Hello,

We supply winching gear to vehicle recovery crews and forestry contractors. They need a snatch block: a single-sheave pulley for wire rope that opens at the side, so that the rope can be laid in anywhere along its length, and that hangs by a swivelling hook with a safety latch. We would take about 4,000 a year and can pay up to 90 euros each.

The working load is 4 tonnes at the hook, with two parallel rope legs. We proof-test each block at twice that, after which it must work and measure as before, and it must hold four times the load before it breaks. The rope is 10 to 13 mm steel wire rope, pulled at up to 5 m/min for a few minutes at a time. There is no side pull and no lifting of people.

One person hangs it, often above shoulder height and in gloves, so it may weigh 7.5 kg at most. The rope is laid in while the block hangs, with no tool but a hammer for a stuck part. Nothing that carries load may come off in the hand. The hook has to turn right round to line up before the pull, but need not turn under full load. It must take rings and slings up to 30 mm thick. The latch must shut by itself and open with no more than 20 N.

Our truck racks have room for 420 mm overall length, and the body below the hook may be 130 mm wide.

The blocks live outdoors in rain and mud. Our yards grease with hand guns on M6 cone nipples. The load rating must stay readable when the paint has worn off.

Regards

# The design

**What 4 tonnes asks of the block**

4 t is 39.2 kN at the hook and 19.6 kN in each rope leg. The rope runs over the hook side of the sheave, so the force goes into the centre pin, up two side plates and into the hook. Each plate carries 19.6 kN. The proof test doubles everything, and the break test multiplies it by four.

**Opening it while it hangs**

One layout lets both plates swing on the centre pin and closes them with the hook's own fastening. It has few pieces, but the block must come off its anchor before it opens. I fix one plate to the hook side for good and let only the other swing. A spool welded to the fixed plate carries the hook's yoke, and a bolt through plate, spool and swing plate closes the side.

With the swing plate aside, the rope passes between that plate's round edge, 57 mm from the pin, and the yoke, whose lowest point is 80 mm from it. That leaves 23 mm, and about 17 mm with the yoke tilted right over. A 13 mm rope goes in.

**How big a sheave the rack allows**

Rope lasts longer on a large sheave. At the 130 mm width limit a 126 mm sheave would fit, with a tread of 90 mm instead of 74. That improves the ratio to a 13 mm rope only from 5.7 to 6.9, while the plates alone gain over 0.2 kg and the width is used up. I take 110 mm, in plates 114 mm wide. The price is faster rope wear.

The groove has a 7 mm radius for 13 mm rope and is 18 mm deep. The rim is 38 mm wide between plates 40 mm apart, and the plates reach 2 mm beyond it, so a 10 mm rope cannot slip down the side.

**Plates and bolt**

The swing plate is 6 mm S355. Countersinks leave 4.5 mm of its bolt hole bearing on the 20 mm bolt: 19,620 / (20 × 4.5) = 218 MPa, or 436 at proof load. I allow 1.5 times yield in bearing, 532 MPa. A 5 mm plate would reach 561 and a 16 mm bolt 545, so neither is enough.

The bolt is 42CrMo4, quenched and tempered. Shear beside the spool is 19,620 / 314 = 62 MPa. Bending on the 4.6 mm lever from the spool's bore to the middle of the plate's bearing is at least 115 MPa. Its plain shank reaches past the swing plate's bearing, and the thread beyond only draws the plates together.

**A bolt that cannot be dropped**

A chain on the bolt would snag and tear off. Instead a C-ring of 1.4 mm wire rides in a groove of the bolt. About four turns free the thread, and the bolt slides back, 46 mm in all, until the ring, 21.9 mm across, springs open in a recess of the spool and meets the fixed plate's 20.5 mm hole. A 1 mm land keeps the ring out of the thread.

Three lugs on the bolt's head take a gloved hand or a hammer. A hairpin through the tip stops the bolt from backing out.

**Swivel and tilt within 420 mm**

A separate swivel link above the block would repeat the 62 mm between spool and hook and bring the length to 437 mm. So the yoke does both jobs: it rocks on the spool's 32 mm waist, and the hook's shank turns in its head.

The hook hangs on a round nut that bears on a ring from 24.5 to 36 mm: 39,240 / 546 = 72 MPa. The hook need not turn under load, so that face replaces a thrust bearing, which helps the price. A spring pin locks nut and shank.

The shank's end stands between the spool's flanges. It leaves a 36.5 mm opening against a 45 mm flange, so the yoke stays on when the side is open.

**The hook**

The hook is 42CrMo4. Its deepest section is 45 mm, 29 mm thick inside and 14 mm at the back. The load acts on a 47.4 mm lever: 39,240 × 47.4 / 5,880 plus 39,240 / 938 gives about 360 MPa. Curvature raises the inside edge, by estimate to 520 MPa. The neck at the thread relief, 17.6 mm, carries 161 MPa.

The latch is 1.2 mm folded sheet, closed by a stainless double spring.

**Slow turning in mud**

At 5 m/min the sheave turns about 18 times a minute. A greased bronze bushing is enough, and cheaper than rolling bearings with seals. Its pressure is 39,240 / (35 × 36.6) = 31 MPa.

Shoulders on the centre pin set the plate gap, so no nut can pinch the sheave. The swing plate keeps 0.4 mm of play, and a grub screw locks its nut. Two flats stop the pin turning and keep its grease hole on the unloaded side. The nipple sits in a pocket only 2 mm deep in the pin's end. One of 11 mm would shelter it whole but, at 14 mm wide, shut out couplers thicker than 13 mm.

**What 4,000 a year pays for**

- Hook, yoke, sheave and bolt head are drop forged, which asks for draft and for stock on machined faces. A sheave turned from 110 mm bar would start at 2.9 kg.
- Both plates share one outline, laser cut without a press tool.
- Spool, pin, bolt, nuts and bushing are turned. Spool and bolt nut are S355, so that they weld to the plates.
- Latch spring, C-ring and hairpin are formed from wire.
- Bought: lock nut, washers, grub screw, latch rivet, spring pin, drive rivets and nipple.

**Building it up**

1. Weld spool and seat washer to the fixed plate, nut to the swing plate and head to the bolt, whose 42CrMo4 must be preheated against cracking. Paint them. Rivet on the rating plate, fit spring and latch to the hook, and press the bushing into the sheave.
2. Pass the yoke over the spool's free flange. Slide in the hook nut, screw the hook through it and drive the spring pin.
3. Fit the centre pin, its washer and lock nut, then the sheave.
4. Push the bolt through, spring on the C-ring and draw the bolt back.
5. Add swing plate, centre nut and grub screw. Screw the bolt home, then fit nipple and hairpin.

**Against the brief**

- Working load 4 t: hook, hook nut's face and bolt hold by the sums above against a yield of at least 650 MPa, the swing plate against 532 and the bushing against about 40, usual for slow, greased tin bronze; the hook nut's thread, centre pin, sheave, fixed plate, yoke, spool and its weld are to be tested.
- Proof at twice the load: missed at the hook, the rest to be tested. The hook's inside edge would reach 1,040 MPa and pass its yield, 650 to 750 MPa at this thickness, so a set is possible. It needs a heavier section, still to be worked out, and a stronger steel too if that takes more than the 0.7 kg left.
- Four times before breaking: not shown. The hook's elastic sum gives 2,080 MPa, about twice its steel's tensile strength, so the heavier section must be worked out for this load too, yielding included; then the whole block is to be tested.
- Rope 10 to 13 mm: met, with the small sheave's wear on the rope; the groove supports a 10 mm rope less fully. How fast ropes of both sizes wear is to be tested.
- 5 m/min in short pulls: bushing wear to be tested.
- Mass 7.5 kg: met with the lighter hook, about 6.8 kg; to be weighed again with the heavier one.
- Opening while hung: met, with about 17 mm or more for a 13 mm rope. Whether gloves can grip the hairpin's small loop is to be tried; it may need a larger one. The swing plate has to be held aside by hand.
- No load-bearing piece comes off: the yoke is captive; the C-ring's hold on the bolt is to be tested. Missed at the hairpin: it does come off and can be lost, and then the bolt can back out. A short wire cord must tie it to the swing plate; its length, its ends and a fixing where the closing plate can't pinch it are still to be worked out. It can snag and tear as a chain would, so its hold is to be tested.
- Hook turns right round: met unloaded, the 24 mm shank in a 24.5 mm bore.
- 30 mm rings: met, about 37 mm past the open latch.
- Latch: about 3 N shut and 7 to 8 N fully open by calculation; to be tested.
- Length 420 mm: met, 375. Body width 130 mm: met, 114.
- Grease guns: met. The nipple's hexagon ends 0.6 mm outside the nut's face, and the neck and head that a coupler grips lie beyond it. The nipple stands 8 mm out of the nut, open to knocks; it needs a guard that clears the coupler, not yet drawn.
- Rain and mud: to be tested. The bushing has no seals and relies on regular greasing.
- Readable rating: met. The brass plate goes on after painting and is stamped 0.2 mm deep: "WLL 4 t" in 10 mm letters, under it "ROPE 10-13 mm" and "MAX 2 t PER LEG" in 4 mm, then a 5 mm CE mark with maker, year and serial number. The model shows the plate blank.
- 90 euros: not costed; quotes for 4,000 a year are needed before release. The plain bushing, plain swivel face, laser-cut plates and forged blanks serve it.

The model below still has the lighter hook, the untied hairpin and the unguarded nipple. I release it only with all three put right, the quotes in and the tests above passed.

design.py (build123d, millimetres) builds the pieces and their assembly, and ends with product, the parts list, where each made piece names the folder of its shop programs. Its other words: bodies: what moves as one, the first standing still; joins: how the copies of a body hold; joints: a tree, each at 0 in the pose drawn; after: joints that move first; holds_by: the pair that keeps a setting, or hand, or load; loose: taken away before the rest moves; stops: copies that meet at the end of a range; springs: their two ends; order: each copy with the way it comes from, and how far; show: about six seconds of the product at work; stands: false if it is held, hung or bolted down; mounted: what a wall, door or bench holds; set: formed after fitting; comes_out: pulls right out; slack: loose by nature, but captive; bends: pressed aside as the other moves; in_place: wound, tied or threaded where it sits; carries: the load of its use; yearly: how many are made in a year; spec: the ratings, loads, sizes and flows of such a product; turn: leaves its place by turning; aside: pushed off its place meanwhile.

FILE: design.py
"""Snatch block for 4 t: one sheave, a swing plate, and a swivel hook with a latch."""
from functools import cache
from math import acos, asin, atan2, cos, degrees, radians, sin, sqrt, tan

from build123d import *


RATED_N = 39240
RED = "#d4081f paint"
ALLOY, PLATE_STEEL, SHEAVE_STEEL, SHEET_STEEL = "alloy steel 42CrMo4", "structural steel S355", "steel C45", "steel DC01"
SPRING_WIRE, SPRING_STEEL, BRONZE, BRASS = "stainless spring steel 301", "spring steel", "phosphor bronze", "brass C260"
DRAFT, DRAFT_IN = 5, 7  # forgings, outside and inside
THREAD_D, COARSE, FINE = 20, 2.5, 1.5  # M20 on the bolt, M20 x 1.5 on hook and centre pin
FINE_CHAMFER = 1.2

# Side plates
PLATE_T, GAP = 6, 40
PLATE_R, PLATE_TOP_R, CENTRES = 57, 31, 114
PIN_HOLE, BOLT_HOLE = 25, 20.5
PIN_SLOT = 21  # two flats in the fixed plate's hole keep the centre pin from turning
GATE_HOLE_AT = CENTRES - 0.2  # low, so that the swing plate bears on the bolt's plain shank and not on its thread
OUTSIDE = GAP / 2 + PLATE_T

# Rating plate
LABEL_W, LABEL_H, LABEL_T, LABEL_R, LABEL_UP = 60, 42, 0.5, 2, 52
LABEL_INSET, LABEL_HOLE = 3, 2
STUD_D, STUD_L, STUD_HEAD, STUD_K, STUD_DEPTH = 1.6, 4, 2.8, 1, 4.5  # grooved pin ISO 8746
STUDS = [(i * (LABEL_W / 2 - LABEL_INSET), j * (LABEL_H / 2 - LABEL_INSET)) for i in (-1, 1) for j in (-1, 1)]

# Sheave and bushing
SHEAVE_D, SHEAVE_W, RIM_R = 110, 38, 1.5
ROOT_D, ROOT_R, ROOT_ANGLE = 74, 7, 60  # cradles 13 mm wire rope over 120 degrees and opens at 60 (ISO 16625)
LIP_R = 2.5
HUB_D, HUB_W = 58, 39.2  # leaves 0.8 of end play
RECESS_D, RECESS_DEPTH, RECESS_R, RECESS_FALL = 92, 6, 3, 3  # its floor falls toward the hub
SHEAVE_BORE, BORE_CHAMFER = 48, 0.5
BUSH_D, BUSH_BORE, BUSH_CHAMFER = SHEAVE_BORE + 0.09, 35, 0.3  # press fit
GREASE_GROOVE_W, GREASE_GROOVE_D = 2, 37

# Centre pin
JOURNAL_D, SEAT_D = BUSH_BORE - 0.2, PIN_HOLE - 0.1  # pressing closes the bushing's bore by 0.07
FAR_SEAT_D, FAR_SEAT_AF = PIN_HOLE - 0.2, PIN_SLOT - 0.2
JOURNAL_CHAMFER = 0.8  # leads the bushing on
FAR_SHOULDER = -OUTSIDE + 0.5  # short, so that the nut clamps the fixed plate
NEAR_SHOULDER = OUTSIDE + 0.4  # long, so that the swing plate stays free
PIN_NEAR = 42
PIN_FAR = -52
PIN_RELIEF_W, RELIEF_D, GROOVE_R = 2.5, 17.6, 1
POCKET_D, POCKET_DEPTH = 14, 2  # shallow, so that the nipple's neck and head stand clear of the nut for the grease gun's coupler
NIPPLE_D, NIPPLE_L, NIPPLE_AF, NIPPLE_HEX = 6, 5.5, 7, 3  # M6 grease nipple DIN 71412 A
NIPPLE_TAP, GREASE_WAY, GREASE_END, GREASE_HOLE = 8, 5, -2, 3

# Hexagon nuts, for a 30 mm spanner
NUT_AF, NUT_H, NUT_FACE, NUT_SINK = 30, 16, 29, 1  # the centre nut engages 13 mm; it keeps the swing plate on and carries none of the load
FAR_NUT_H = 20  # all-metal lock nut ISO 10513, on a washer
SEAT_SINK = 0.2  # small, so that the centre nut bears on all of the pin's shoulder
GRUB_D, GRUB_L, GRUB_AT, DOG_D, DOG_L = 5, 6, 5.5, 3.5, 1.5  # dog point ISO 4028
DIMPLE_D, DIMPLE_DEPTH = 3.6, 1.2  # the dog's seat in the pin, spotted through the tightened nut

# C-ring: free in a recess at each end of the bolt's travel, and squeezed into its groove between them
RING_WIRE, RING_ANGLE = 1.4, 325
RING_D = BOLT_HOLE + RING_WIRE  # the edge of the fixed plate's hole meets the middle of the wire, and cannot cam it shut
RING_ROOM, NUT_ROOM_L, SPOOL_ROOM_L = 22, 4, 2  # the recesses, and the mouths that squeeze it
ROOM_CONE, MOUTH_CONE = 15, 30

# Spool, bored like the plates, so that the bolt props its free end
SPOOL_END = GAP / 2 - 0.3  # the swing plate passes it
FLANGE_D, FLANGE_T = 45, 3.5
LEAD_H, LEAD_W = 2, 3.5  # a ramp on the free flange lifts the closing plate over it
WAIST_D, WAIST_FILLET = 32, 2.5

# Hook bolt, measured from the underside of its head
WASHER_D, WASHER_BORE, WASHER_T = 37, 21, 3  # ISO 7089
BOLT_X = -OUTSIDE - WASHER_T
BOLT_L, TIP_D, TIP_L, TIP_CHAMFER = 79, 13, 9, 1
PLAIN_L = OUTSIDE - 0.5 - BOLT_X  # the plain shank reaches through both plates
RING_GROOVE_W, RING_GROOVE_D = 2.2, 16.4  # outside the swing plate and clear of the load
LAND_AT, LAND_W = PLAIN_L + RING_GROOVE_W, 1  # a plain land pushes the C-ring all round and keeps it out of the thread
BOLT_RELIEF_W = 3  # as deep as the ring's groove
THREAD_AT, BOLT_CHAMFER = LAND_AT + LAND_W + BOLT_RELIEF_W, 1.8  # the thread only draws the plates together
RING_X = BOLT_X + LAND_AT - RING_WIRE / 2
HEAD_D, HEAD_H, HEAD_FILLET = 32, 20, 2
HEAD_BORE, SPIGOT_D, WELD_CHAMFER = 18, 17.9, 5
LUGS, LUG_REACH, LUG_W, LUG_T = 3, 29, 16, 12
HEAD_PARTING = LUG_T / 2 - HEAD_H
CLIP_AT, CLIP_HOLE, CLIP_ANGLE = 74, 2, 38
CLIP_WIRE, CLIP_L, CLIP_LIP = 1.6, 40, 3
CLIP_MOUTH, CLIP_PRELOAD = 68, 5  # degrees: where its leg leaves the tip, and how much further its loop is bent

# Yoke, measured from the spool's axis
YOKE_L, YOKE_HEAD_W, YOKE_W, ARCH_Z = 78, 48, 31, 5
YOKE_TOP, YOKE_FILLET, TOP_FILLET = 61, 3, 6
SHOULDER_Z, SHOULDER_ANGLE, SHOULDER_R = 40, 40, 6
WINDOW_W, WINDOW_R, WINDOW_FILLET = 48, 4, 2
CRADLE_R, CRADLE_ANGLE, CRADLE_BLEND = WAIST_D / 2 + 1, 45, 15  # the window's bottom fits the spool's waist
TOP_STOCK, SEAT_STOCK = 3, 3  # machining stock at the parting
YOKE_BORE, YOKE_SEAT, SPOT_D, SEAT_PLAY = 24.5, 46.5, 40, 0.05  # the nut's seat is sunk in the head

# Hook, measured from the underside of its collar
HOOK_PLAY = 1.2
COLLAR_D, COLLAR_H, COLLAR_CONE = 39, 2.5, 4
HOOK_NUT_D, HOOK_NUT_H = 38, 20
SHANK_D = 24
HOOK_RELIEF_W, HOOK_RELIEF_R = 5, 2
NUT_TOP = HOOK_PLAY + YOKE_TOP - YOKE_SEAT
SHANK_END = 6  # stands out of the nut, between the spool's flanges, and keeps the yoke on while the block is open
SHANK_L, JOURNAL_L = NUT_TOP + HOOK_NUT_H + SHANK_END, NUT_TOP - HOOK_RELIEF_W
CROSS_PIN_D, CROSS_PIN_L, CROSS_PIN_AT, CROSS_PIN_ANGLE = 6, 35, 13, -50  # spring pin ISO 8752, tight in nut and shank, which are drilled as a pair
LATCH_STOP = (33.5, 70.5)
HOOK_SECTIONS = [  # inner point (x, z), outer point (x, z), thickness at the inside, thickness at the back
    ((17.5, COLLAR_H), (-17.5, COLLAR_H), 33, 32),
    ((15, 8), (-15.5, 7.5), 27, 25),
    ((14, 14), (-16.5, 12), 25, 21),
    ((12.5, 22), (-22, 16), 25, 17),
    ((5, 31.5), (-34, 20.5), 26, 15),
    ((-7, 43.5), (-49, 30), 27.5, 14),
    ((-20, 57), (-64, 48), 29, 14),
    ((-27, 75), (-72, 76), 29, 14),
    ((-23.5, 88.5), (-62, 111), 29, 14),
    ((-13.5, 98.5), (-34.5, 134.5), 29, 14),
    ((0, 102), (0, 141.5), 29, 14),
    ((13.5, 98.5), (32.5, 130), 28, 14),
    ((23.5, 88.5), (51.5, 105.5), 26, 13),
    (LATCH_STOP, (57, 79), 21, 12),
    ((43, 55.5), (57.5, 62), 15, 11),
    ((51.5, 46), (61.5, 53.5), 12, 11),
]
PIVOT = (19, 12.5)
EYE_R, EYE_T, EYE_FOOT, EYE_SLOPE, EYE_BACK, EYE_FILLET = 7, 7, -50, 145, 26, 1.5  # the lug that carries the latch
RIVET_D, RIVET_HEAD, RIVET_K, RIVET_HOLE = 4, 7, 1.2, 4.2  # semi-tubular rivet DIN 6791
RIVET_ROLL, RIVET_BORE, RIVET_DEEP = 6, 2.8, 1.6

# Latch, measured from its pivot
LATCH_T, LATCH_W, LATCH_BEND = 1.2, 24, 1.2
WEB_OUT, WEB_FOOT, SIDE_H = 9.5, 6.5, 7
EAR_R, EAR_BLEND = WEB_OUT - LATCH_T - LATCH_BEND, 10
NOTCH_R, NOTCH_DEPTH = 15, 2
STOP_X, STOP_Z = LATCH_STOP[0] - PIVOT[0], LATCH_STOP[1] - PIVOT[1]
LATCH_REACH = sqrt(STOP_X**2 + STOP_Z**2 - WEB_OUT**2)
LATCH_L = LATCH_REACH + NOTCH_DEPTH
LATCH_LEAN = degrees(atan2(STOP_X, STOP_Z) - atan2(WEB_OUT, LATCH_REACH))

# Latch spring: two coils, a bridge that lies on the lug, and two legs under the latch
WIRE, COIL_R, COIL_TURNS, COIL_PITCH, PRELOAD = 1.2, 4.5, 4, 1.25, 38
BRIDGE_W, BRIDGE_R, BRIDGE_AT, LEG_AT = 8.6, 1.5, 11, 26

# Heights in the product
PIN_Z = PLATE_R
BOLT_Z = PIN_Z + CENTRES
HOOK_Z = BOLT_Z + YOKE_TOP + HOOK_PLAY
BOLT_DRAW = RING_X + GAP / 2 - RING_WIRE / 2
BOLT_TURN = round(360 * BOLT_DRAW / COARSE)
LATCH_OPEN, TILT, CLIP_PULL = 52.5, 98, 35

DOWN, UP = (Align.CENTER, Align.CENTER, Align.MAX), (Align.CENTER, Align.CENTER, Align.MIN)


def polar(length, angle):
    return Vector(length * cos(radians(angle)), length * sin(radians(angle)))


def slope(angle):
    return tan(radians(angle))


def groove(z, width, root_d, radius):
    """The ring that a round-nosed tool cuts out of a shaft."""
    with BuildPart() as ring:
        with BuildSketch(Plane.XZ):
            with Locations((root_d / 2, z)):
                RectangleRounded(10, width, radius, align=(Align.MIN, Align.CENTER))
        revolve(axis=Axis.Z)
    return ring.part


def plate_outline():
    side = degrees(asin((PLATE_R - PLATE_TOP_R) / CENTRES))
    top = Vector(0, CENTRES)
    with BuildSketch() as outline:
        with BuildLine():
            low = ThreePointArc(polar(PLATE_R, 180 - side), (0, -PLATE_R), polar(PLATE_R, side))
            high = ThreePointArc(top + polar(PLATE_TOP_R, side), top + (0, PLATE_TOP_R), top + polar(PLATE_TOP_R, 180 - side))
            Line(low @ 1, high @ 0)
            Line(high @ 1, low @ 0)
        make_face()
    return outline.sketch


def keyed_hole():
    with BuildSketch() as hole:
        Circle(PIN_HOLE / 2)
        Rectangle(PIN_SLOT, 2 * PIN_HOLE, mode=Mode.INTERSECT)
    return hole.sketch


def make_fixed_plate():
    with BuildPart() as plate:
        extrude(plate_outline() - keyed_hole(), amount=PLATE_T, dir=(0, 0, 1))
        with Locations((0, CENTRES)):
            Hole(BOLT_HOLE / 2)
    return plate.part


def make_swing_plate():
    with BuildPart() as plate:
        extrude(plate_outline(), amount=PLATE_T, dir=(0, 0, 1))
        Hole(PIN_HOLE / 2)
        with Locations(Plane((0, GATE_HOLE_AT, 0), z_dir=(0, 0, -1)), Plane((0, GATE_HOLE_AT, PLATE_T))):
            CounterSinkHole(BOLT_HOLE / 2, RING_ROOM / 2, counter_sink_angle=90)
        with Locations(*[(x, LABEL_UP + y, PLATE_T) for x, y in STUDS]):
            Hole(STUD_D / 2, STUD_DEPTH)
    return plate.part


def make_rating_plate():
    with BuildPart() as label:
        with BuildSketch():
            RectangleRounded(LABEL_W, LABEL_H, LABEL_R)
            with Locations(*STUDS):
                Circle(LABEL_HOLE / 2, mode=Mode.SUBTRACT)
        extrude(amount=LABEL_T)
    return label.part


def sheave_recess():
    """The forged hollow in one face, between hub and rim."""
    floor, rise = SHEAVE_W / 2 - RECESS_DEPTH, SHEAVE_W / 2
    with BuildPart() as recess:
        with BuildSketch(Plane.XZ) as section:
            lean = rise * slope(DRAFT_IN)
            Polygon((HUB_D / 2, floor - RECESS_FALL), (RECESS_D / 2, floor), (RECESS_D / 2 + lean, floor + rise), (HUB_D / 2 - lean, floor - RECESS_FALL + rise), align=None)
            fillet(section.vertices().sort_by(Axis.Y)[:2], RECESS_R)
        revolve(axis=Axis.Z)
    return recess.part


def sheave_section():
    """In (radius, z), before the recesses."""
    step, bore = (HUB_D + RECESS_D) / 4, SHEAVE_BORE / 2
    with BuildSketch() as section:
        with BuildLine():
            root = JernArc((ROOT_D / 2, 0), (0, 1), ROOT_R, -ROOT_ANGLE)
            flank = PolarLine(root @ 1, (SHEAVE_D / 2 - (root @ 1).X) / sin(radians(ROOT_ANGLE)), direction=root % 1)
            Polyline(flank @ 1, (SHEAVE_D / 2, SHEAVE_W / 2), (step, SHEAVE_W / 2), (step, HUB_W / 2), (bore, HUB_W / 2), (bore, 0), root @ 0)
        make_face()
        fillet(section.vertices().group_by(Axis.X)[-1].sort_by(Axis.Y)[0], LIP_R)
        fillet(section.vertices().group_by(Axis.X)[-1].sort_by(Axis.Y)[-1], RIM_R)
        chamfer(section.vertices().group_by(Axis.X)[0].sort_by(Axis.Y)[-1], BORE_CHAMFER)
        mirror(about=Plane.XZ)
    return section.sketch


def make_sheave():
    section, recess = sheave_section(), sheave_recess()
    with BuildPart() as sheave:
        revolve(Plane.XZ * section, Axis.Z)
        add([recess, recess.mirror(Plane.XY)], mode=Mode.SUBTRACT)
    return sheave.part


def make_bushing():
    with BuildPart() as bush:
        Cylinder(BUSH_D / 2, HUB_W)
        Hole(BUSH_BORE / 2)
        chamfer(bush.edges().filter_by(GeomType.CIRCLE), BUSH_CHAMFER)
        Cylinder(GREASE_GROOVE_D / 2, GREASE_GROOVE_W, mode=Mode.SUBTRACT)
    return bush.part


def make_centre_pin():
    with BuildPart() as pin:
        with Locations((0, 0, PIN_FAR)):
            Cylinder(THREAD_D / 2, PIN_NEAR - PIN_FAR, align=UP)
        chamfer(pin.edges().filter_by(GeomType.CIRCLE), FINE_CHAMFER)
        with BuildSketch():
            Circle(FAR_SEAT_D / 2)
            Rectangle(FAR_SEAT_AF, JOURNAL_D, mode=Mode.INTERSECT)
        extrude(amount=FAR_SHOULDER)
        Cylinder(SEAT_D / 2, NEAR_SHOULDER, align=UP)
        Cylinder(JOURNAL_D / 2, GAP)
        chamfer(pin.edges().filter_by(GeomType.CIRCLE).group_by(SortBy.RADIUS)[-1].sort_by(Axis.Z)[-1], JOURNAL_CHAMFER)
        for z in (FAR_SHOULDER - PIN_RELIEF_W / 2, NEAR_SHOULDER + PIN_RELIEF_W / 2):
            add(groove(z, PIN_RELIEF_W, RELIEF_D, GROOVE_R), mode=Mode.SUBTRACT)
        with Locations((0, 0, PIN_NEAR)):
            CounterBoreHole(NIPPLE_D / 2, POCKET_D / 2, POCKET_DEPTH, POCKET_DEPTH + NIPPLE_TAP)
            Hole(GREASE_WAY / 2, PIN_NEAR - GREASE_END)
        Cylinder(GREASE_HOLE / 2, JOURNAL_D, rotation=(90, 0, 0), align=UP, mode=Mode.SUBTRACT)  # opens on the unloaded side
        with Locations((THREAD_D / 2 - DIMPLE_DEPTH, 0, NEAR_SHOULDER + GRUB_AT)):
            Cylinder(DIMPLE_D / 2, GRUB_L, rotation=(0, 90, 0), align=UP, mode=Mode.SUBTRACT)
    return pin.part


def hexagon_nut(height, seat_sink=NUT_SINK):
    with BuildPart() as nut:
        with BuildSketch():
            RegularPolygon(NUT_AF / 2, 6, major_radius=False)
        extrude(amount=height)
        with BuildSketch(Plane.XZ):
            bore, flat, rise = THREAD_D / 2, NUT_FACE / 2, 5 * slope(30)
            Polygon((bore + seat_sink, 0), (flat, 0), (flat + 5, rise), (flat + 5, height - rise), (flat, height),
                    (bore + NUT_SINK, height), (bore, height - NUT_SINK), (bore, seat_sink), align=None)
        revolve(axis=Axis.Z, mode=Mode.INTERSECT)
    return nut.part


def make_centre_nut():
    with BuildPart() as nut:
        add(hexagon_nut(NUT_H, SEAT_SINK))
        with Locations((0, 0, GRUB_AT)):
            Cylinder(GRUB_D / 2, NUT_AF, rotation=(-90, 0, 0), align=UP, mode=Mode.SUBTRACT)
    return nut.part


def make_bolt_nut():
    with BuildPart() as nut:
        add(hexagon_nut(NUT_H))
        Cylinder(RING_ROOM / 2, NUT_ROOM_L, align=UP, mode=Mode.SUBTRACT)
    return nut.part


def spool_waist():
    """From flange to flange, in (radius, z)."""
    inside = GAP / 2 - FLANGE_T
    foot = WAIST_D / 2 + inside * slope(DRAFT_IN)
    with BuildLine() as waist:
        FilletPolyline((FLANGE_D / 2, -inside), (foot, -inside), (WAIST_D / 2, 0), (foot, inside), (FLANGE_D / 2, inside), radius=WAIST_FILLET)
    return waist.wire()


def make_spool():
    rim, bore, room, foot, inside = FLANGE_D / 2, BOLT_HOLE / 2, RING_ROOM / 2, -GAP / 2, GAP / 2 - FLANGE_T
    waist = spool_waist()
    with BuildPart() as spool:
        with BuildSketch(Plane.XZ):
            with BuildLine():
                add(waist)
                Polyline((rim, inside), (rim, SPOOL_END - LEAD_H), (rim - LEAD_W, SPOOL_END),
                         (room, SPOOL_END), (bore, SPOOL_END - (room - bore) / slope(MOUTH_CONE)),
                         (bore, foot + SPOOL_ROOM_L + (room - bore) / slope(ROOM_CONE)), (room, foot + SPOOL_ROOM_L), (room, foot),
                         (rim, foot), (rim, -inside))
            make_face()
        revolve(axis=Axis.Z)
    return spool.part


def make_hook_bolt():
    with BuildPart() as bolt:
        Cylinder(THREAD_D / 2, BOLT_L - TIP_L, align=UP)
        chamfer(bolt.edges().sort_by(Axis.Z)[-1], BOLT_CHAMFER)
        Cylinder(TIP_D / 2, BOLT_L, align=UP)
        chamfer(bolt.edges().sort_by(Axis.Z)[-1], TIP_CHAMFER)
        Cylinder(SPIGOT_D / 2, HEAD_H, align=DOWN)
        chamfer(bolt.edges().sort_by(Axis.Z)[0], WELD_CHAMFER)
        for end, width in ((LAND_AT, RING_GROOVE_W), (THREAD_AT, BOLT_RELIEF_W)):
            add(groove(end - width / 2, width, RING_GROOVE_D, GROOVE_R), mode=Mode.SUBTRACT)
        with Locations((0, 0, CLIP_AT)):
            Cylinder(CLIP_HOLE / 2, THREAD_D, rotation=(0, 90, 0), mode=Mode.SUBTRACT)
    return bolt.part


def make_c_ring():
    with BuildPart() as ring:
        Torus((RING_D - RING_WIRE) / 2, RING_WIRE / 2, major_angle=RING_ANGLE)
    return ring.part


def head_forging(stock=0):
    """Parted through the middle of the lugs; stock lengthens the hub."""
    parting = Plane.XY.offset(HEAD_PARTING)
    with BuildPart() as head:
        with BuildSketch(parting) as star:
            Circle(HEAD_D / 2 + 1)
            with PolarLocations(LUG_REACH / 2, LUGS):
                Rectangle(LUG_REACH, LUG_W)
            fillet(star.vertices(), HEAD_FILLET + 1)
        extrude(amount=LUG_T / 2, taper=DRAFT)
        fillet(head.edges().group_by(Axis.Z)[-1], HEAD_FILLET)
        mirror(about=parting)
        with BuildSketch(parting):
            Circle(HEAD_D / 2)
        extrude(amount=stock - HEAD_PARTING, taper=DRAFT)
    return head.part


def make_bolt_head():
    with BuildPart() as head:
        add(head_forging())
        Hole(HEAD_BORE / 2)
    return head.part

@cache
def yoke_forging():
    """Parted in the plane of its window."""
    reach, leg = YOKE_HEAD_W / 2 + 1, YOKE_W / 2
    roof, ceiling = YOKE_TOP + TOP_STOCK, YOKE_SEAT - SEAT_STOCK
    with BuildPart() as yoke:
        with BuildSketch(Plane.XY.offset(ARCH_Z)):
            SlotOverall(YOKE_L, YOKE_HEAD_W, rotation=90)
        extrude(amount=roof)
        with BuildSketch(Plane.XY.offset(ARCH_Z)):
            SlotOverall(YOKE_L, YOKE_HEAD_W, rotation=90)
            Rectangle(YOKE_W + 2, YOKE_L, align=(Align.CENTER, Align.MAX), mode=Mode.INTERSECT)
        revolve(axis=Axis((0, 0, ARCH_Z), (1, 0, 0)), revolution_arc=180)
        with BuildSketch(Plane.XZ) as side:
            Polygon((0, -YOKE_L), (leg, -YOKE_L), (leg, SHOULDER_Z), (reach, SHOULDER_Z + (reach - leg) * slope(SHOULDER_ANGLE)),
                    (reach, roof - reach * slope(DRAFT)), (0, roof), align=None)
            fillet(side.vertices().group_by(Axis.X)[1].sort_by(Axis.Y)[-1], SHOULDER_R)
            mirror(about=Plane.YZ)
        extrude(amount=YOKE_L, both=True, mode=Mode.INTERSECT)
        fillet(yoke.faces().sort_by(Axis.Z)[-2:].edges().filter_by(lambda e: abs(e.center().X) > 1), TOP_FILLET)
        fillet(yoke.edges().filter_by(lambda e: e.center().Z < 0), YOKE_FILLET)
        with BuildSketch(Plane.YZ) as window:
            vee = CRADLE_R - WAIST_D / 2 - SEAT_PLAY - CRADLE_R / cos(radians(CRADLE_ANGLE))
            knee = vee + WINDOW_W / 2 * slope(CRADLE_ANGLE)
            Polygon((0, vee), (WINDOW_W / 2, knee), (WINDOW_W / 2, ceiling), (-WINDOW_W / 2, ceiling), (-WINDOW_W / 2, knee), align=None)
            fillet(window.vertices().group_by(Axis.Y)[1], CRADLE_BLEND)
            fillet(window.vertices().group_by(Axis.Y)[0], CRADLE_R)
            fillet(window.vertices().group_by(Axis.Y)[-1], WINDOW_R)
        extrude(amount=reach, both=True, taper=-DRAFT_IN, mode=Mode.SUBTRACT)
        fillet(yoke.edges(Select.LAST).filter_by(lambda e: -WINDOW_W / 2 < e.center().Z < -WAIST_D / 2 - 1), WINDOW_FILLET)
    return yoke.part


def make_yoke():
    with BuildPart() as yoke:
        add(yoke_forging())
        split(bisect_by=Plane.XY.offset(YOKE_TOP), keep=Keep.BOTTOM)
        with Locations((0, 0, YOKE_SEAT)):
            Cylinder(SPOT_D / 2, 2 * SEAT_STOCK, align=DOWN, mode=Mode.SUBTRACT)
            Cylinder(YOKE_BORE / 2, YOKE_TOP, align=UP, mode=Mode.SUBTRACT)
    return yoke.part

def hook_section(inner, outer, thick, back):
    """A wedge between two round edges, standing square to the hook's plane."""
    a, b = Vector(inner[0], 0, inner[1]), Vector(outer[0], 0, outer[1])
    first, second = Vector(thick / 2, 0), Vector((b - a).length - back / 2, 0)
    flank = degrees(acos((thick - back) / 2 / (second - first).length))
    with BuildSketch(Plane(a, x_dir=b - a, z_dir=Vector(0, 1, 0).cross(b - a))) as section:
        with BuildLine():
            saddle = CenterArc(first, thick / 2, flank, 360 - 2 * flank)
            spine = CenterArc(second, back / 2, -flank, 2 * flank)
            Line(saddle @ 1, spine @ 0)
            Line(spine @ 1, saddle @ 0)
        make_face()
    return section.sketch.face()


def latch_lug():
    with BuildPart() as lug:
        with BuildSketch(Plane.XZ):
            with BuildLine():
                eye = CenterArc(PIVOT, EYE_R, EYE_FOOT, EYE_SLOPE - 90 - EYE_FOOT)
                back, foot = eye @ 1 + eye % 1 * EYE_BACK, eye @ 0 - eye % 0 * EYE_R
                Polyline(eye @ 1, back, (back.X, foot.Y), foot, eye @ 0)
            make_face()
        extrude(amount=EYE_T / 2, taper=DRAFT)
        fillet(lug.faces().sort_by(Axis.Y)[0].edges(), EYE_FILLET)
        mirror(about=Plane.XZ)
    return lug.part


@cache
def hook_body():
    """All that stays as forged, above the collar's underside. The dies part in the hook's plane."""
    sections = [hook_section(*row) for row in HOOK_SECTIONS]
    (x0, z0), (x1, z1), *_ = HOOK_SECTIONS[-1]
    tip, lug = sections[-1].split(Plane.XZ), latch_lug()
    with BuildPart() as body:
        loft(sections)
        revolve(tip, Axis((x0, 0, z0), (x1 - x0, 0, z1 - z0)), 180)
        Cylinder(COLLAR_D / 2, COLLAR_H, align=UP)
        with Locations((0, 0, COLLAR_H)):
            Cone(COLLAR_D / 2, SHANK_D / 2, COLLAR_CONE, align=UP)
        add(lug)
    return body.part


def cross_pin_place(z):
    return Pos(0, 0, z) * Rot(0, 0, CROSS_PIN_ANGLE) * Rot(0, 90, 0)


def make_hook():
    body = hook_body()
    with BuildPart() as hook:
        Cylinder(THREAD_D / 2, SHANK_L, align=DOWN)
        chamfer(hook.edges().sort_by(Axis.Z)[0], FINE_CHAMFER)
        Cylinder(SHANK_D / 2, JOURNAL_L, align=DOWN)
        add(groove(-JOURNAL_L - HOOK_RELIEF_W / 2, HOOK_RELIEF_W, RELIEF_D, HOOK_RELIEF_R), mode=Mode.SUBTRACT)
        with Locations(cross_pin_place(-NUT_TOP - CROSS_PIN_AT)):
            Hole(CROSS_PIN_D / 2)
        add(body)
        with Locations((PIVOT[0], 0, PIVOT[1])):
            Cylinder(RIVET_HOLE / 2, 2 * EYE_T, rotation=(90, 0, 0), mode=Mode.SUBTRACT)
    return hook.part


def make_hook_nut():
    with BuildPart() as nut:
        Cylinder(HOOK_NUT_D / 2, HOOK_NUT_H, align=DOWN)
        Hole(THREAD_D / 2)
        chamfer(nut.edges().filter_by(GeomType.CIRCLE), NUT_SINK)
        with Locations(cross_pin_place(-CROSS_PIN_AT)):
            Hole(CROSS_PIN_D / 2)
    return nut.part


def latch_side():
    """One side of the channel with its ear, as far as the bend, in (x, z) about the pivot."""
    edge = WEB_OUT - SIDE_H
    with BuildSketch() as side:
        Circle(EAR_R)
        Polygon((edge, 0), (EAR_R, 0), (EAR_R, LATCH_L), (edge, LATCH_L), align=None)
        fillet(side.vertices().filter_by(lambda v: abs(v.X - edge) < 0.01).sort_by(Axis.Y)[0], EAR_BLEND)
        fillet(side.vertices().group_by(Axis.Y)[-1].sort_by(Axis.X)[0], LATCH_T)
        Circle(RIVET_HOLE / 2, mode=Mode.SUBTRACT)
    return side.sketch


def make_latch():
    side = latch_side()
    with BuildPart() as latch:
        with BuildSketch(Plane.XY.offset(WEB_FOOT)):
            RectangleRounded(2 * WEB_OUT, LATCH_W, LATCH_BEND + LATCH_T)
            RectangleRounded(2 * (WEB_OUT - LATCH_T), LATCH_W - 2 * LATCH_T, LATCH_BEND, mode=Mode.SUBTRACT)
            split(bisect_by=Plane.YZ.offset(EAR_R))
        extrude(amount=LATCH_L - WEB_FOOT)
        for y in (-LATCH_W / 2 + LATCH_T, LATCH_W / 2):
            extrude(Pos(0, y, 0) * (Plane.XZ * side), amount=LATCH_T, dir=(0, -1, 0))
        with Locations((WEB_OUT, 0, LATCH_REACH + NOTCH_R)):  # the notch centres it on the hook's tip
            Cylinder(NOTCH_R, 2 * SIDE_H, rotation=(0, 90, 0), mode=Mode.SUBTRACT)
    return latch.part


def spring_leg(tip, hand):
    """Length and direction of a leg that leaves the coil on a tangent and ends at tip."""
    return sqrt(tip.length**2 - COIL_R**2), degrees(atan2(tip.Y, tip.X) + hand * asin(COIL_R / tip.length))


BRIDGE = polar(EYE_R + WIRE / 2, EYE_SLOPE - 90) + polar(BRIDGE_AT, EYE_SLOPE)
LEG_TIP = Vector(WEB_OUT - LATCH_T - WIRE / 2, LEG_AT).rotate(Axis.Z, -LATCH_LEAN)
(HOOK_LEG, HOOK_LEG_ANGLE), (LATCH_LEG, LATCH_LEG_ANGLE) = spring_leg(BRIDGE, -1), spring_leg(LEG_TIP, 1)
COIL_ANGLE = 360 * COIL_TURNS + 180 + LATCH_LEG_ANGLE - HOOK_LEG_ANGLE
COIL_W = COIL_PITCH * COIL_ANGLE / 360


def make_latch_spring():
    """Its coils lie along z, about the pivot."""
    side = Vector(0, 0, BRIDGE_W / 2)
    with BuildPart() as spring:
        with BuildLine() as wire:
            FilletPolyline(BRIDGE, BRIDGE + side, polar(COIL_R, HOOK_LEG_ANGLE + 90) + side, radius=BRIDGE_R)
            add(Rot(0, 0, HOOK_LEG_ANGLE + 90) * Edge.make_helix(COIL_PITCH, COIL_W, COIL_R, side))
            Line(polar(COIL_R, LATCH_LEG_ANGLE - 90) + side + (0, 0, COIL_W), LEG_TIP + side + (0, 0, COIL_W))
        with BuildSketch(Plane(BRIDGE)):
            Circle(WIRE / 2)
        sweep(path=wire.wire(), transition=Transition.TRANSFORMED)
        mirror(about=Plane.XY)
    return spring.part


def hairpin_wire():
    """The straight leg lies on x, in the bolt's cross hole; the other leg grips the tip."""
    grip, loop, bend, y = (TIP_D + CLIP_WIRE) / 2 + 0.05, 2.8 * CLIP_WIRE, 3 * CLIP_WIRE, 5 * CLIP_WIRE
    x = sqrt((grip + bend) ** 2 - y**2)
    back = -x - sqrt((bend + loop) ** 2 - (y - loop) ** 2)
    f, g, tip = loop / (loop + bend), grip / (grip + bend), CLIP_L + back - loop - CLIP_WIRE / 2
    with BuildLine():
        leg = Line((tip, 0), (back, 0))
        a = TangentArc(leg @ 1, (back + f * (-x - back), loop + f * (y - loop)), tangent=leg % 1)
        b = TangentArc(a @ 1, (-g * x, g * y), tangent=a % 1)
        c = TangentArc(b @ 1, polar(grip, CLIP_MOUTH), tangent=b % 1)
        d = JernArc(c @ 1, c % 1, bend, 60)
        lip = PolarLine(d @ 1, CLIP_LIP, direction=d % 1)
    return [leg, a, b, c, d, lip]


def make_hairpin():
    wire = hairpin_wire()
    with BuildPart() as clip:
        with BuildSketch(Plane(wire[0] @ 0, z_dir=wire[0] % 0)):
            Circle(CLIP_WIRE / 2)
        sweep(path=Wire(wire))
    return clip.part


# Bought parts


def make_far_nut():
    return hexagon_nut(FAR_NUT_H)


def make_washer():
    with BuildPart() as washer:
        Cylinder(WASHER_D / 2, WASHER_T, align=UP)
        Hole(WASHER_BORE / 2)
    return washer.part


def make_grub_screw():
    with BuildPart() as screw:
        Cylinder(GRUB_D / 2, GRUB_L - DOG_L, align=DOWN)
        chamfer(screw.edges().sort_by(Axis.Z)[0], 0.6)
        Cylinder(DOG_D / 2, GRUB_L, align=DOWN)
        with BuildSketch():
            RegularPolygon(GRUB_D / 4, 6, major_radius=False)
        extrude(amount=-2, mode=Mode.SUBTRACT)
    return screw.part


def make_grease_nipple():
    with BuildPart() as nipple:
        Cylinder(NIPPLE_D / 2, NIPPLE_L, align=DOWN)
        with BuildSketch():
            RegularPolygon(NIPPLE_AF / 2, 6, major_radius=False, rotation=30)
        extrude(amount=NIPPLE_HEX)
        with BuildSketch(Plane.XZ):
            with Locations((0, NIPPLE_HEX)):
                Polygon((0, 0), (3, 0), (2.45, 1.4), (2.45, 2.8), (3.25, 3.8), (3.25, 4.9), (1.6, 7.5), (0, 7.5), align=None)
        revolve(axis=Axis.Z)
        Cylinder(1.25, 2 * NIPPLE_L, mode=Mode.SUBTRACT)
    return nipple.part


def make_spring_pin():
    with BuildPart() as pin:
        Cylinder(CROSS_PIN_D / 2, CROSS_PIN_L)
        chamfer(pin.edges().filter_by(GeomType.CIRCLE), 0.5)
        Hole(CROSS_PIN_D / 2 - 1.2)
        Box(0.7, CROSS_PIN_D, CROSS_PIN_L, align=(Align.CENTER, Align.MIN, Align.CENTER), mode=Mode.SUBTRACT)  # the slot lies in the line of the load
    return pin.part


def round_head(d, height):
    with BuildPart() as head:
        with BuildSketch(Plane.XZ):
            with BuildLine():
                TangentArc((0, height), (d / 2, 0), tangent=(1, 0))
                Polyline((d / 2, 0), (0, 0), (0, height))
            make_face()
        revolve(axis=Axis.Z)
    return head.part


def make_rivet():
    with BuildPart() as rivet:
        add(round_head(RIVET_HEAD, RIVET_K))
        Cylinder(RIVET_D / 2, LATCH_W, align=DOWN)
        with Locations(Plane((0, 0, -LATCH_W), z_dir=(0, 0, -1))):
            add(round_head(RIVET_ROLL, RIVET_K))
            Cylinder(RIVET_BORE / 2, 2 * RIVET_DEEP, mode=Mode.SUBTRACT)
    return rivet.part


def make_drive_rivet():
    with BuildPart() as stud:
        add(round_head(STUD_HEAD, STUD_K))
        Cylinder(STUD_D / 2, STUD_L, align=DOWN)
    return stud.part


def across(x, z, turn=0, y=0):
    """A place whose z axis runs along the sheave's axis."""
    return Pos(x, y, z) * Plane.YZ.location * Rot(0, 0, turn)


PIVOT_AT = Vector(PIVOT[0], 0, HOOK_Z + PIVOT[1])
CLIP_WAY = Plane.YZ.from_local_coords(polar(1, CLIP_ANGLE))
PIN_WAY = polar(1, CROSS_PIN_ANGLE)

if __name__ == "__main__":
    stud = make_drive_rivet()
    assembly = Compound(children=[
        Pos(0, 0, HOOK_Z) * make_hook(),  # Hook-1
        Pos(0, 0, HOOK_Z - NUT_TOP) * make_hook_nut(),  # Hook nut-1
        cross_pin_place(HOOK_Z - NUT_TOP - CROSS_PIN_AT) * make_spring_pin(),  # Spring pin-1
        Pos(PIVOT_AT) * Rot(0, LATCH_LEAN, 0) * make_latch(),  # Latch-1
        Pos(PIVOT_AT) * Rot(90, 0, 0) * make_latch_spring(),  # Latch spring-1
        Pos(PIVOT_AT - (0, LATCH_W / 2, 0)) * Rot(90, 0, 0) * make_rivet(),  # Latch rivet-1
        Pos(0, 0, BOLT_Z) * make_yoke(),  # Yoke-1
        across(-OUTSIDE, PIN_Z) * make_fixed_plate(),  # Fixed plate-1
        across(0, BOLT_Z) * make_spool(),  # Spool-1
        across(BOLT_X, BOLT_Z) * make_washer(),  # Seat ring-1
        across(0, PIN_Z) * make_centre_pin(),  # Centre pin-1
        across(-OUTSIDE - WASHER_T, PIN_Z) * make_washer(),  # Washer-1
        across(-OUTSIDE - WASHER_T - FAR_NUT_H, PIN_Z, 90) * make_far_nut(),  # Far nut-1
        across(NEAR_SHOULDER, PIN_Z, -90) * make_centre_nut(),  # Centre nut-1
        Pos(NEAR_SHOULDER + GRUB_AT, THREAD_D / 2 - DIMPLE_DEPTH + GRUB_L, PIN_Z) * Rot(-90, 0, 0) * make_grub_screw(),  # Grub screw-1
        across(PIN_NEAR - POCKET_DEPTH, PIN_Z) * make_grease_nipple(),  # Grease nipple-1
        across(0, PIN_Z) * make_sheave(),  # Sheave-1
        across(0, PIN_Z) * make_bushing(),  # Bushing-1
        across(GAP / 2, PIN_Z) * make_swing_plate(),  # Swing plate-1
        across(OUTSIDE, BOLT_Z, 90) * make_bolt_nut(),  # Bolt nut-1
        across(OUTSIDE, PIN_Z + LABEL_UP) * make_rating_plate(),  # Rating plate-1
        *[across(OUTSIDE + LABEL_T, PIN_Z + LABEL_UP + z, y=y) * stud for y, z in STUDS],  # Drive rivet
        across(BOLT_X, BOLT_Z, CLIP_ANGLE) * make_hook_bolt(),  # Hook bolt-1
        across(BOLT_X, BOLT_Z, 180) * make_bolt_head(),  # Bolt head-1
        across(RING_X, BOLT_Z, 180 - RING_ANGLE / 2) * make_c_ring(),  # C-ring-1
        across(BOLT_X + CLIP_AT, BOLT_Z, 180 + CLIP_ANGLE) * make_hairpin(),  # Hairpin-1
    ])

X, BACK = [1, 0, 0], [-1, 0, 0]
BOLT = ["Hook bolt-1", "Bolt head-1", "C-ring-1"]
DRIVE_RIVETS = [f"Drive rivet-{k + 1}" for k in range(len(STUDS))]


def made(folder, material, finish=RED, **more):
    return {"folder": folder, "material": material, "finish": finish, **more}


def thread(male, z0, z1, pitch=COARSE, d=THREAD_D):
    return {"male": male, "d": d, "pitch": pitch, "from": [0, 0, z0], "to": [0, 0, z1]}


product = {
    "name": "Snatch block 4 t with swivel hook",
    "yearly": 4000,
    "pieces": {
        "Hook": made("hook", ALLOY, threads=[thread(True, -SHANK_L, -NUT_TOP, FINE)]),
        "Hook nut": made("hook_nut", ALLOY, threads=[thread(False, -HOOK_NUT_H, 0, FINE)]),
        "Yoke": made("yoke", ALLOY),
        "Latch": made("latch", SHEET_STEEL, "zinc steel"),
        "Latch spring": made("latch_spring", SPRING_WIRE, "stainless steel", flexible=True),
        "Fixed plate": made("fixed_plate", PLATE_STEEL),
        "Swing plate": made("swing_plate", PLATE_STEEL),
        "Spool": made("spool", PLATE_STEEL),
        "Centre pin": made("centre_pin", ALLOY, threads=[thread(True, PIN_FAR, FAR_SHOULDER - PIN_RELIEF_W, FINE), thread(True, NEAR_SHOULDER + PIN_RELIEF_W, PIN_NEAR, FINE)]),
        "Centre nut": made("centre_nut", PLATE_STEEL, threads=[thread(False, 0, NUT_H, FINE)]),
        "Sheave": made("sheave", SHEAVE_STEEL),
        "Bushing": made("bushing", BRONZE, "bronze"),
        "Hook bolt": made("hook_bolt", ALLOY, threads=[thread(True, THREAD_AT, BOLT_L - TIP_L)]),
        "Bolt head": made("bolt_head", PLATE_STEEL),
        "Bolt nut": made("bolt_nut", PLATE_STEEL, threads=[thread(False, NUT_ROOM_L, NUT_H)]),
        "C-ring": made("c_ring", SPRING_STEEL, "blackened steel", flexible=True),
        "Hairpin": made("hairpin", SPRING_STEEL, "zinc steel", flexible=True),
        "Rating plate": made("rating_plate", BRASS, "brass"),
        "Far nut": {"bought": "all-metal lock nut ISO 10513 M20 x 1.5, class 8", "material": "steel C45", "finish": RED, "grams": 72, "threads": [thread(False, 0, FAR_NUT_H, FINE)]},
        "Washer": {"bought": "ISO7089 M20", "finish": RED},
        "Seat ring": {"bought": "ISO7089 M20", "finish": RED},
        "Grub screw": {"bought": "set screw with dog point ISO 4028 M5 x 6, socket 2.5", "material": "steel C45", "finish": "blackened steel", "grams": 0.6,
                       "threads": [thread(True, DOG_L - GRUB_L, 0, 0.8, GRUB_D)]},
        "Latch rivet": {"bought": "semi-tubular rivet DIN 6791 4 x 28, oval head, steel", "material": "zinc steel", "finish": "zinc steel", "grams": 2.8, "set": True},
        "Spring pin": {"bought": "slotted spring pin ISO 8752 6 x 35, heavy duty, 26.04 kN", "material": "spring steel", "finish": RED, "grams": 4.6},
        "Drive rivet": {"bought": "grooved pin 1.6 x 4, round head, steel, ISO 8746", "material": "mild steel", "finish": "brass", "grams": 0.09},
        "Grease nipple": {"bought": "grease nipple M6, DIN 71412 A, straight", "material": "zinc steel", "finish": "zinc steel", "grams": 3.1,
                          "threads": [thread(True, -NIPPLE_L, 0, 1, NIPPLE_D)]},
    },
    "bodies": {
        "hook": ["Hook-1", "Hook nut-1", "Spring pin-1", "Latch spring-1"],
        "latch": ["Latch-1", "Latch rivet-1"],
        "yoke": ["Yoke-1"],
        "frame": ["Fixed plate-1", "Spool-1", "Seat ring-1", "Centre pin-1", "Washer-1", "Far nut-1", "Centre nut-1", "Grub screw-1", "Grease nipple-1"],
        "sheave": ["Sheave-1", "Bushing-1"],
        "gate": ["Swing plate-1", "Bolt nut-1", "Rating plate-1", *DRIVE_RIVETS],
        "bolt": BOLT,
        "hairpin": ["Hairpin-1"],
    },
    "joins": [
        ["Spool-1", "Fixed plate-1", "weld"],  # MIG fillet welds, leg 3; spool, plate and seat ring are lined up on one plain mandrel
        ["Seat ring-1", "Fixed plate-1", "weld"],
        ["Bolt nut-1", "Swing plate-1", "weld"],  # located on a spare bolt that is pushed to the top of the plate's hole
        ["Bolt head-1", "Hook bolt-1", "weld"],  # MIG, in the chamfer at the bolt's end
        ["C-ring-1", "Hook bolt-1", "snap"],
        ["Bushing-1", "Sheave-1", "press"],
        ["Spring pin-1", "Hook-1", "press"],
        ["Spring pin-1", "Hook nut-1", "press"],
        ["Latch rivet-1", "Latch-1", "stake"],  # its hollow end is rolled over the ear; it turns in the lug
        *[[rivet, "Swing plate-1", "press"] for rivet in DRIVE_RIVETS],
    ],
    "joints": [
        {"name": "latch", "type": "hinge", "on": "hook", "moves": "latch", "at": PIVOT_AT, "axis": [0, -1, 0], "range": [0, LATCH_OPEN]},
        {"name": "swivel", "type": "hinge", "on": "hook", "moves": "yoke", "at": [0, 0, HOOK_Z], "axis": [0, 0, 1]},
        {"name": "tilt", "type": "hinge", "on": "yoke", "moves": "frame", "at": [0, 0, BOLT_Z], "axis": X, "range": [-TILT, TILT], "slack": True, "holds_by": "load"},
        {"name": "sheave", "type": "hinge", "on": "frame", "moves": "sheave", "at": [0, 0, PIN_Z], "axis": X},
        {"name": "hairpin", "type": "slide", "on": "frame", "moves": "hairpin", "at": [BOLT_X + CLIP_AT, 0, BOLT_Z], "axis": CLIP_WAY, "range": [0, CLIP_PULL], "loose": True},
        {"name": "bolt", "type": "screw", "on": "frame", "moves": "bolt", "at": [0, 0, BOLT_Z], "axis": BACK, "pitch": COARSE, "range": [0, BOLT_TURN], "comes_out": True, "after": {"hairpin": CLIP_PULL}},
        {"name": "gate", "type": "hinge", "on": "frame", "moves": "gate", "at": [OUTSIDE, 0, PIN_Z], "axis": X, "after": {"hairpin": CLIP_PULL, "bolt": BOLT_TURN}, "holds_by": "hand"},
    ],
    "stops": [
        {"joint": "latch", "at": 0, "between": ["Latch-1", "Hook-1"]},
        {"joint": "latch", "at": LATCH_OPEN, "between": ["Latch-1", "Hook-1"]},
        {"joint": "tilt", "at": -TILT, "between": ["Fixed plate-1", "Yoke-1"]},
        {"joint": "tilt", "at": TILT, "between": ["Fixed plate-1", "Yoke-1"]},
        {"joint": "bolt", "at": 0, "between": ["Bolt head-1", "Seat ring-1"]},
        {"joint": "bolt", "at": BOLT_TURN, "between": ["C-ring-1", "Fixed plate-1"]},
    ],
    "bends": [["Hairpin-1", "Hook bolt-1"], ["C-ring-1", "Swing plate-1"], ["C-ring-1", "Spool-1"]],

    "springs": [{"copy": "Latch spring-1", "from": ["hook", PIVOT_AT + (BRIDGE.X, 0, BRIDGE.Y)], "to": ["latch", PIVOT_AT + (LEG_TIP.X, BRIDGE_W / 2 + COIL_W, LEG_TIP.Y)]}],
    "order": [
        {"group": "fixed side", "steps": [
            {"put": ["Fixed plate-1"]},
            {"put": ["Spool-1"], "from": X, "travel": 20},
            {"put": ["Seat ring-1"], "from": BACK, "travel": 20}]},
        {"group": "swing side", "steps": [
            {"put": ["Swing plate-1"]},
            {"put": ["Bolt nut-1"], "from": X, "travel": 20},
            {"put": ["Rating plate-1"], "from": X, "travel": 20},
            {"put": DRIVE_RIVETS, "from": X, "travel": 20}]},
        {"group": "bolt", "steps": [
            {"put": ["Hook bolt-1"]},
            {"put": ["Bolt head-1"], "from": BACK, "travel": 30}]},
        {"group": "sheave", "steps": [
            {"put": ["Sheave-1"]},
            {"put": ["Bushing-1"], "from": X, "travel": 50}]},
        {"group": "hook", "steps": [
            {"put": ["Hook-1"]},
            {"put": ["Latch spring-1"], "path": [[8, 0, 6], [40, 0, -10]]},
            {"put": ["Latch-1"], "turn": {"at": PIVOT_AT, "axis": [0, -1, 0], "angle": 25}, "path": [[50, 0, -55]]},
            {"put": ["Latch rivet-1"], "from": [0, -1, 0], "travel": 35}]},
        {"put": ["@fixed side"]},
        {"put": ["Yoke-1"], "path": [[0, 0, -11], [60, 0, 0]]},  # over the free flange, by the wide part of its window
        {"put": ["Hook nut-1"], "path": [[0, 0, -SEAT_STOCK - 0.5], [60, 0, 0]]},  # in between the flange and the yoke's head
        {"put": ["@hook"], "from": [0, 0, 1], "travel": 50},  # screwed through the nut
        {"put": ["Spring pin-1"], "from": PIN_WAY, "travel": 60},
        {"put": ["Centre pin-1"], "from": X, "travel": 70},
        {"put": ["Washer-1"], "from": BACK, "travel": 30},
        {"put": ["Far nut-1"], "from": BACK, "travel": 30},
        {"put": ["@sheave"], "from": X, "travel": 70},
        {"put": ["@bolt"], "from": BACK, "travel": 90},
        {"put": ["C-ring-1"], "in_place": "opened"},  # sprung over the thread and the land into its groove, which stands 6 mm clear of the spool
        {"put": ["@swing side"], "from": X, "travel": 40, "aside": {copy: [-BOLT_DRAW, 0, 0] for copy in BOLT}},
        {"put": ["Centre nut-1"], "from": X, "travel": 30},
        {"put": ["Grub screw-1"], "from": [0, 1, 0], "travel": 50},
        {"put": ["Grease nipple-1"], "from": X, "travel": 30},
        {"put": ["Hairpin-1"], "from": CLIP_WAY, "travel": CLIP_PULL},
    ],
    "show": [
        {"move": {"latch": LATCH_OPEN}, "seconds": 0.5},
        {"move": {"latch": 0}, "seconds": 0.3},
        {"move": {"hairpin": CLIP_PULL}, "seconds": 0.4},
        {"move": {"bolt": BOLT_TURN}, "seconds": 1},
        {"move": {"gate": 90}, "seconds": 0.8},
        {"move": {"gate": 0}, "seconds": 0.7},
        {"move": {"bolt": 0}, "seconds": 0.9},
        {"move": {"hairpin": 0}, "seconds": 0.3},
        {"move": {"swivel": 60, "tilt": 20, "sheave": 360}, "seconds": 1},
        {"move": {"swivel": 0, "tilt": 0, "sheave": 720}, "seconds": 1},
    ],
    "carries": [{"on": ["Sheave-1"], "newtons": RATED_N, "at": [0, 0, PIN_Z + ROOT_D / 2]}],
    "stands": False,
    "mounted": ["Hook-1"],

    "spec": {"size": [None, 2 * PLATE_R, 376], "grams": 6800},
}
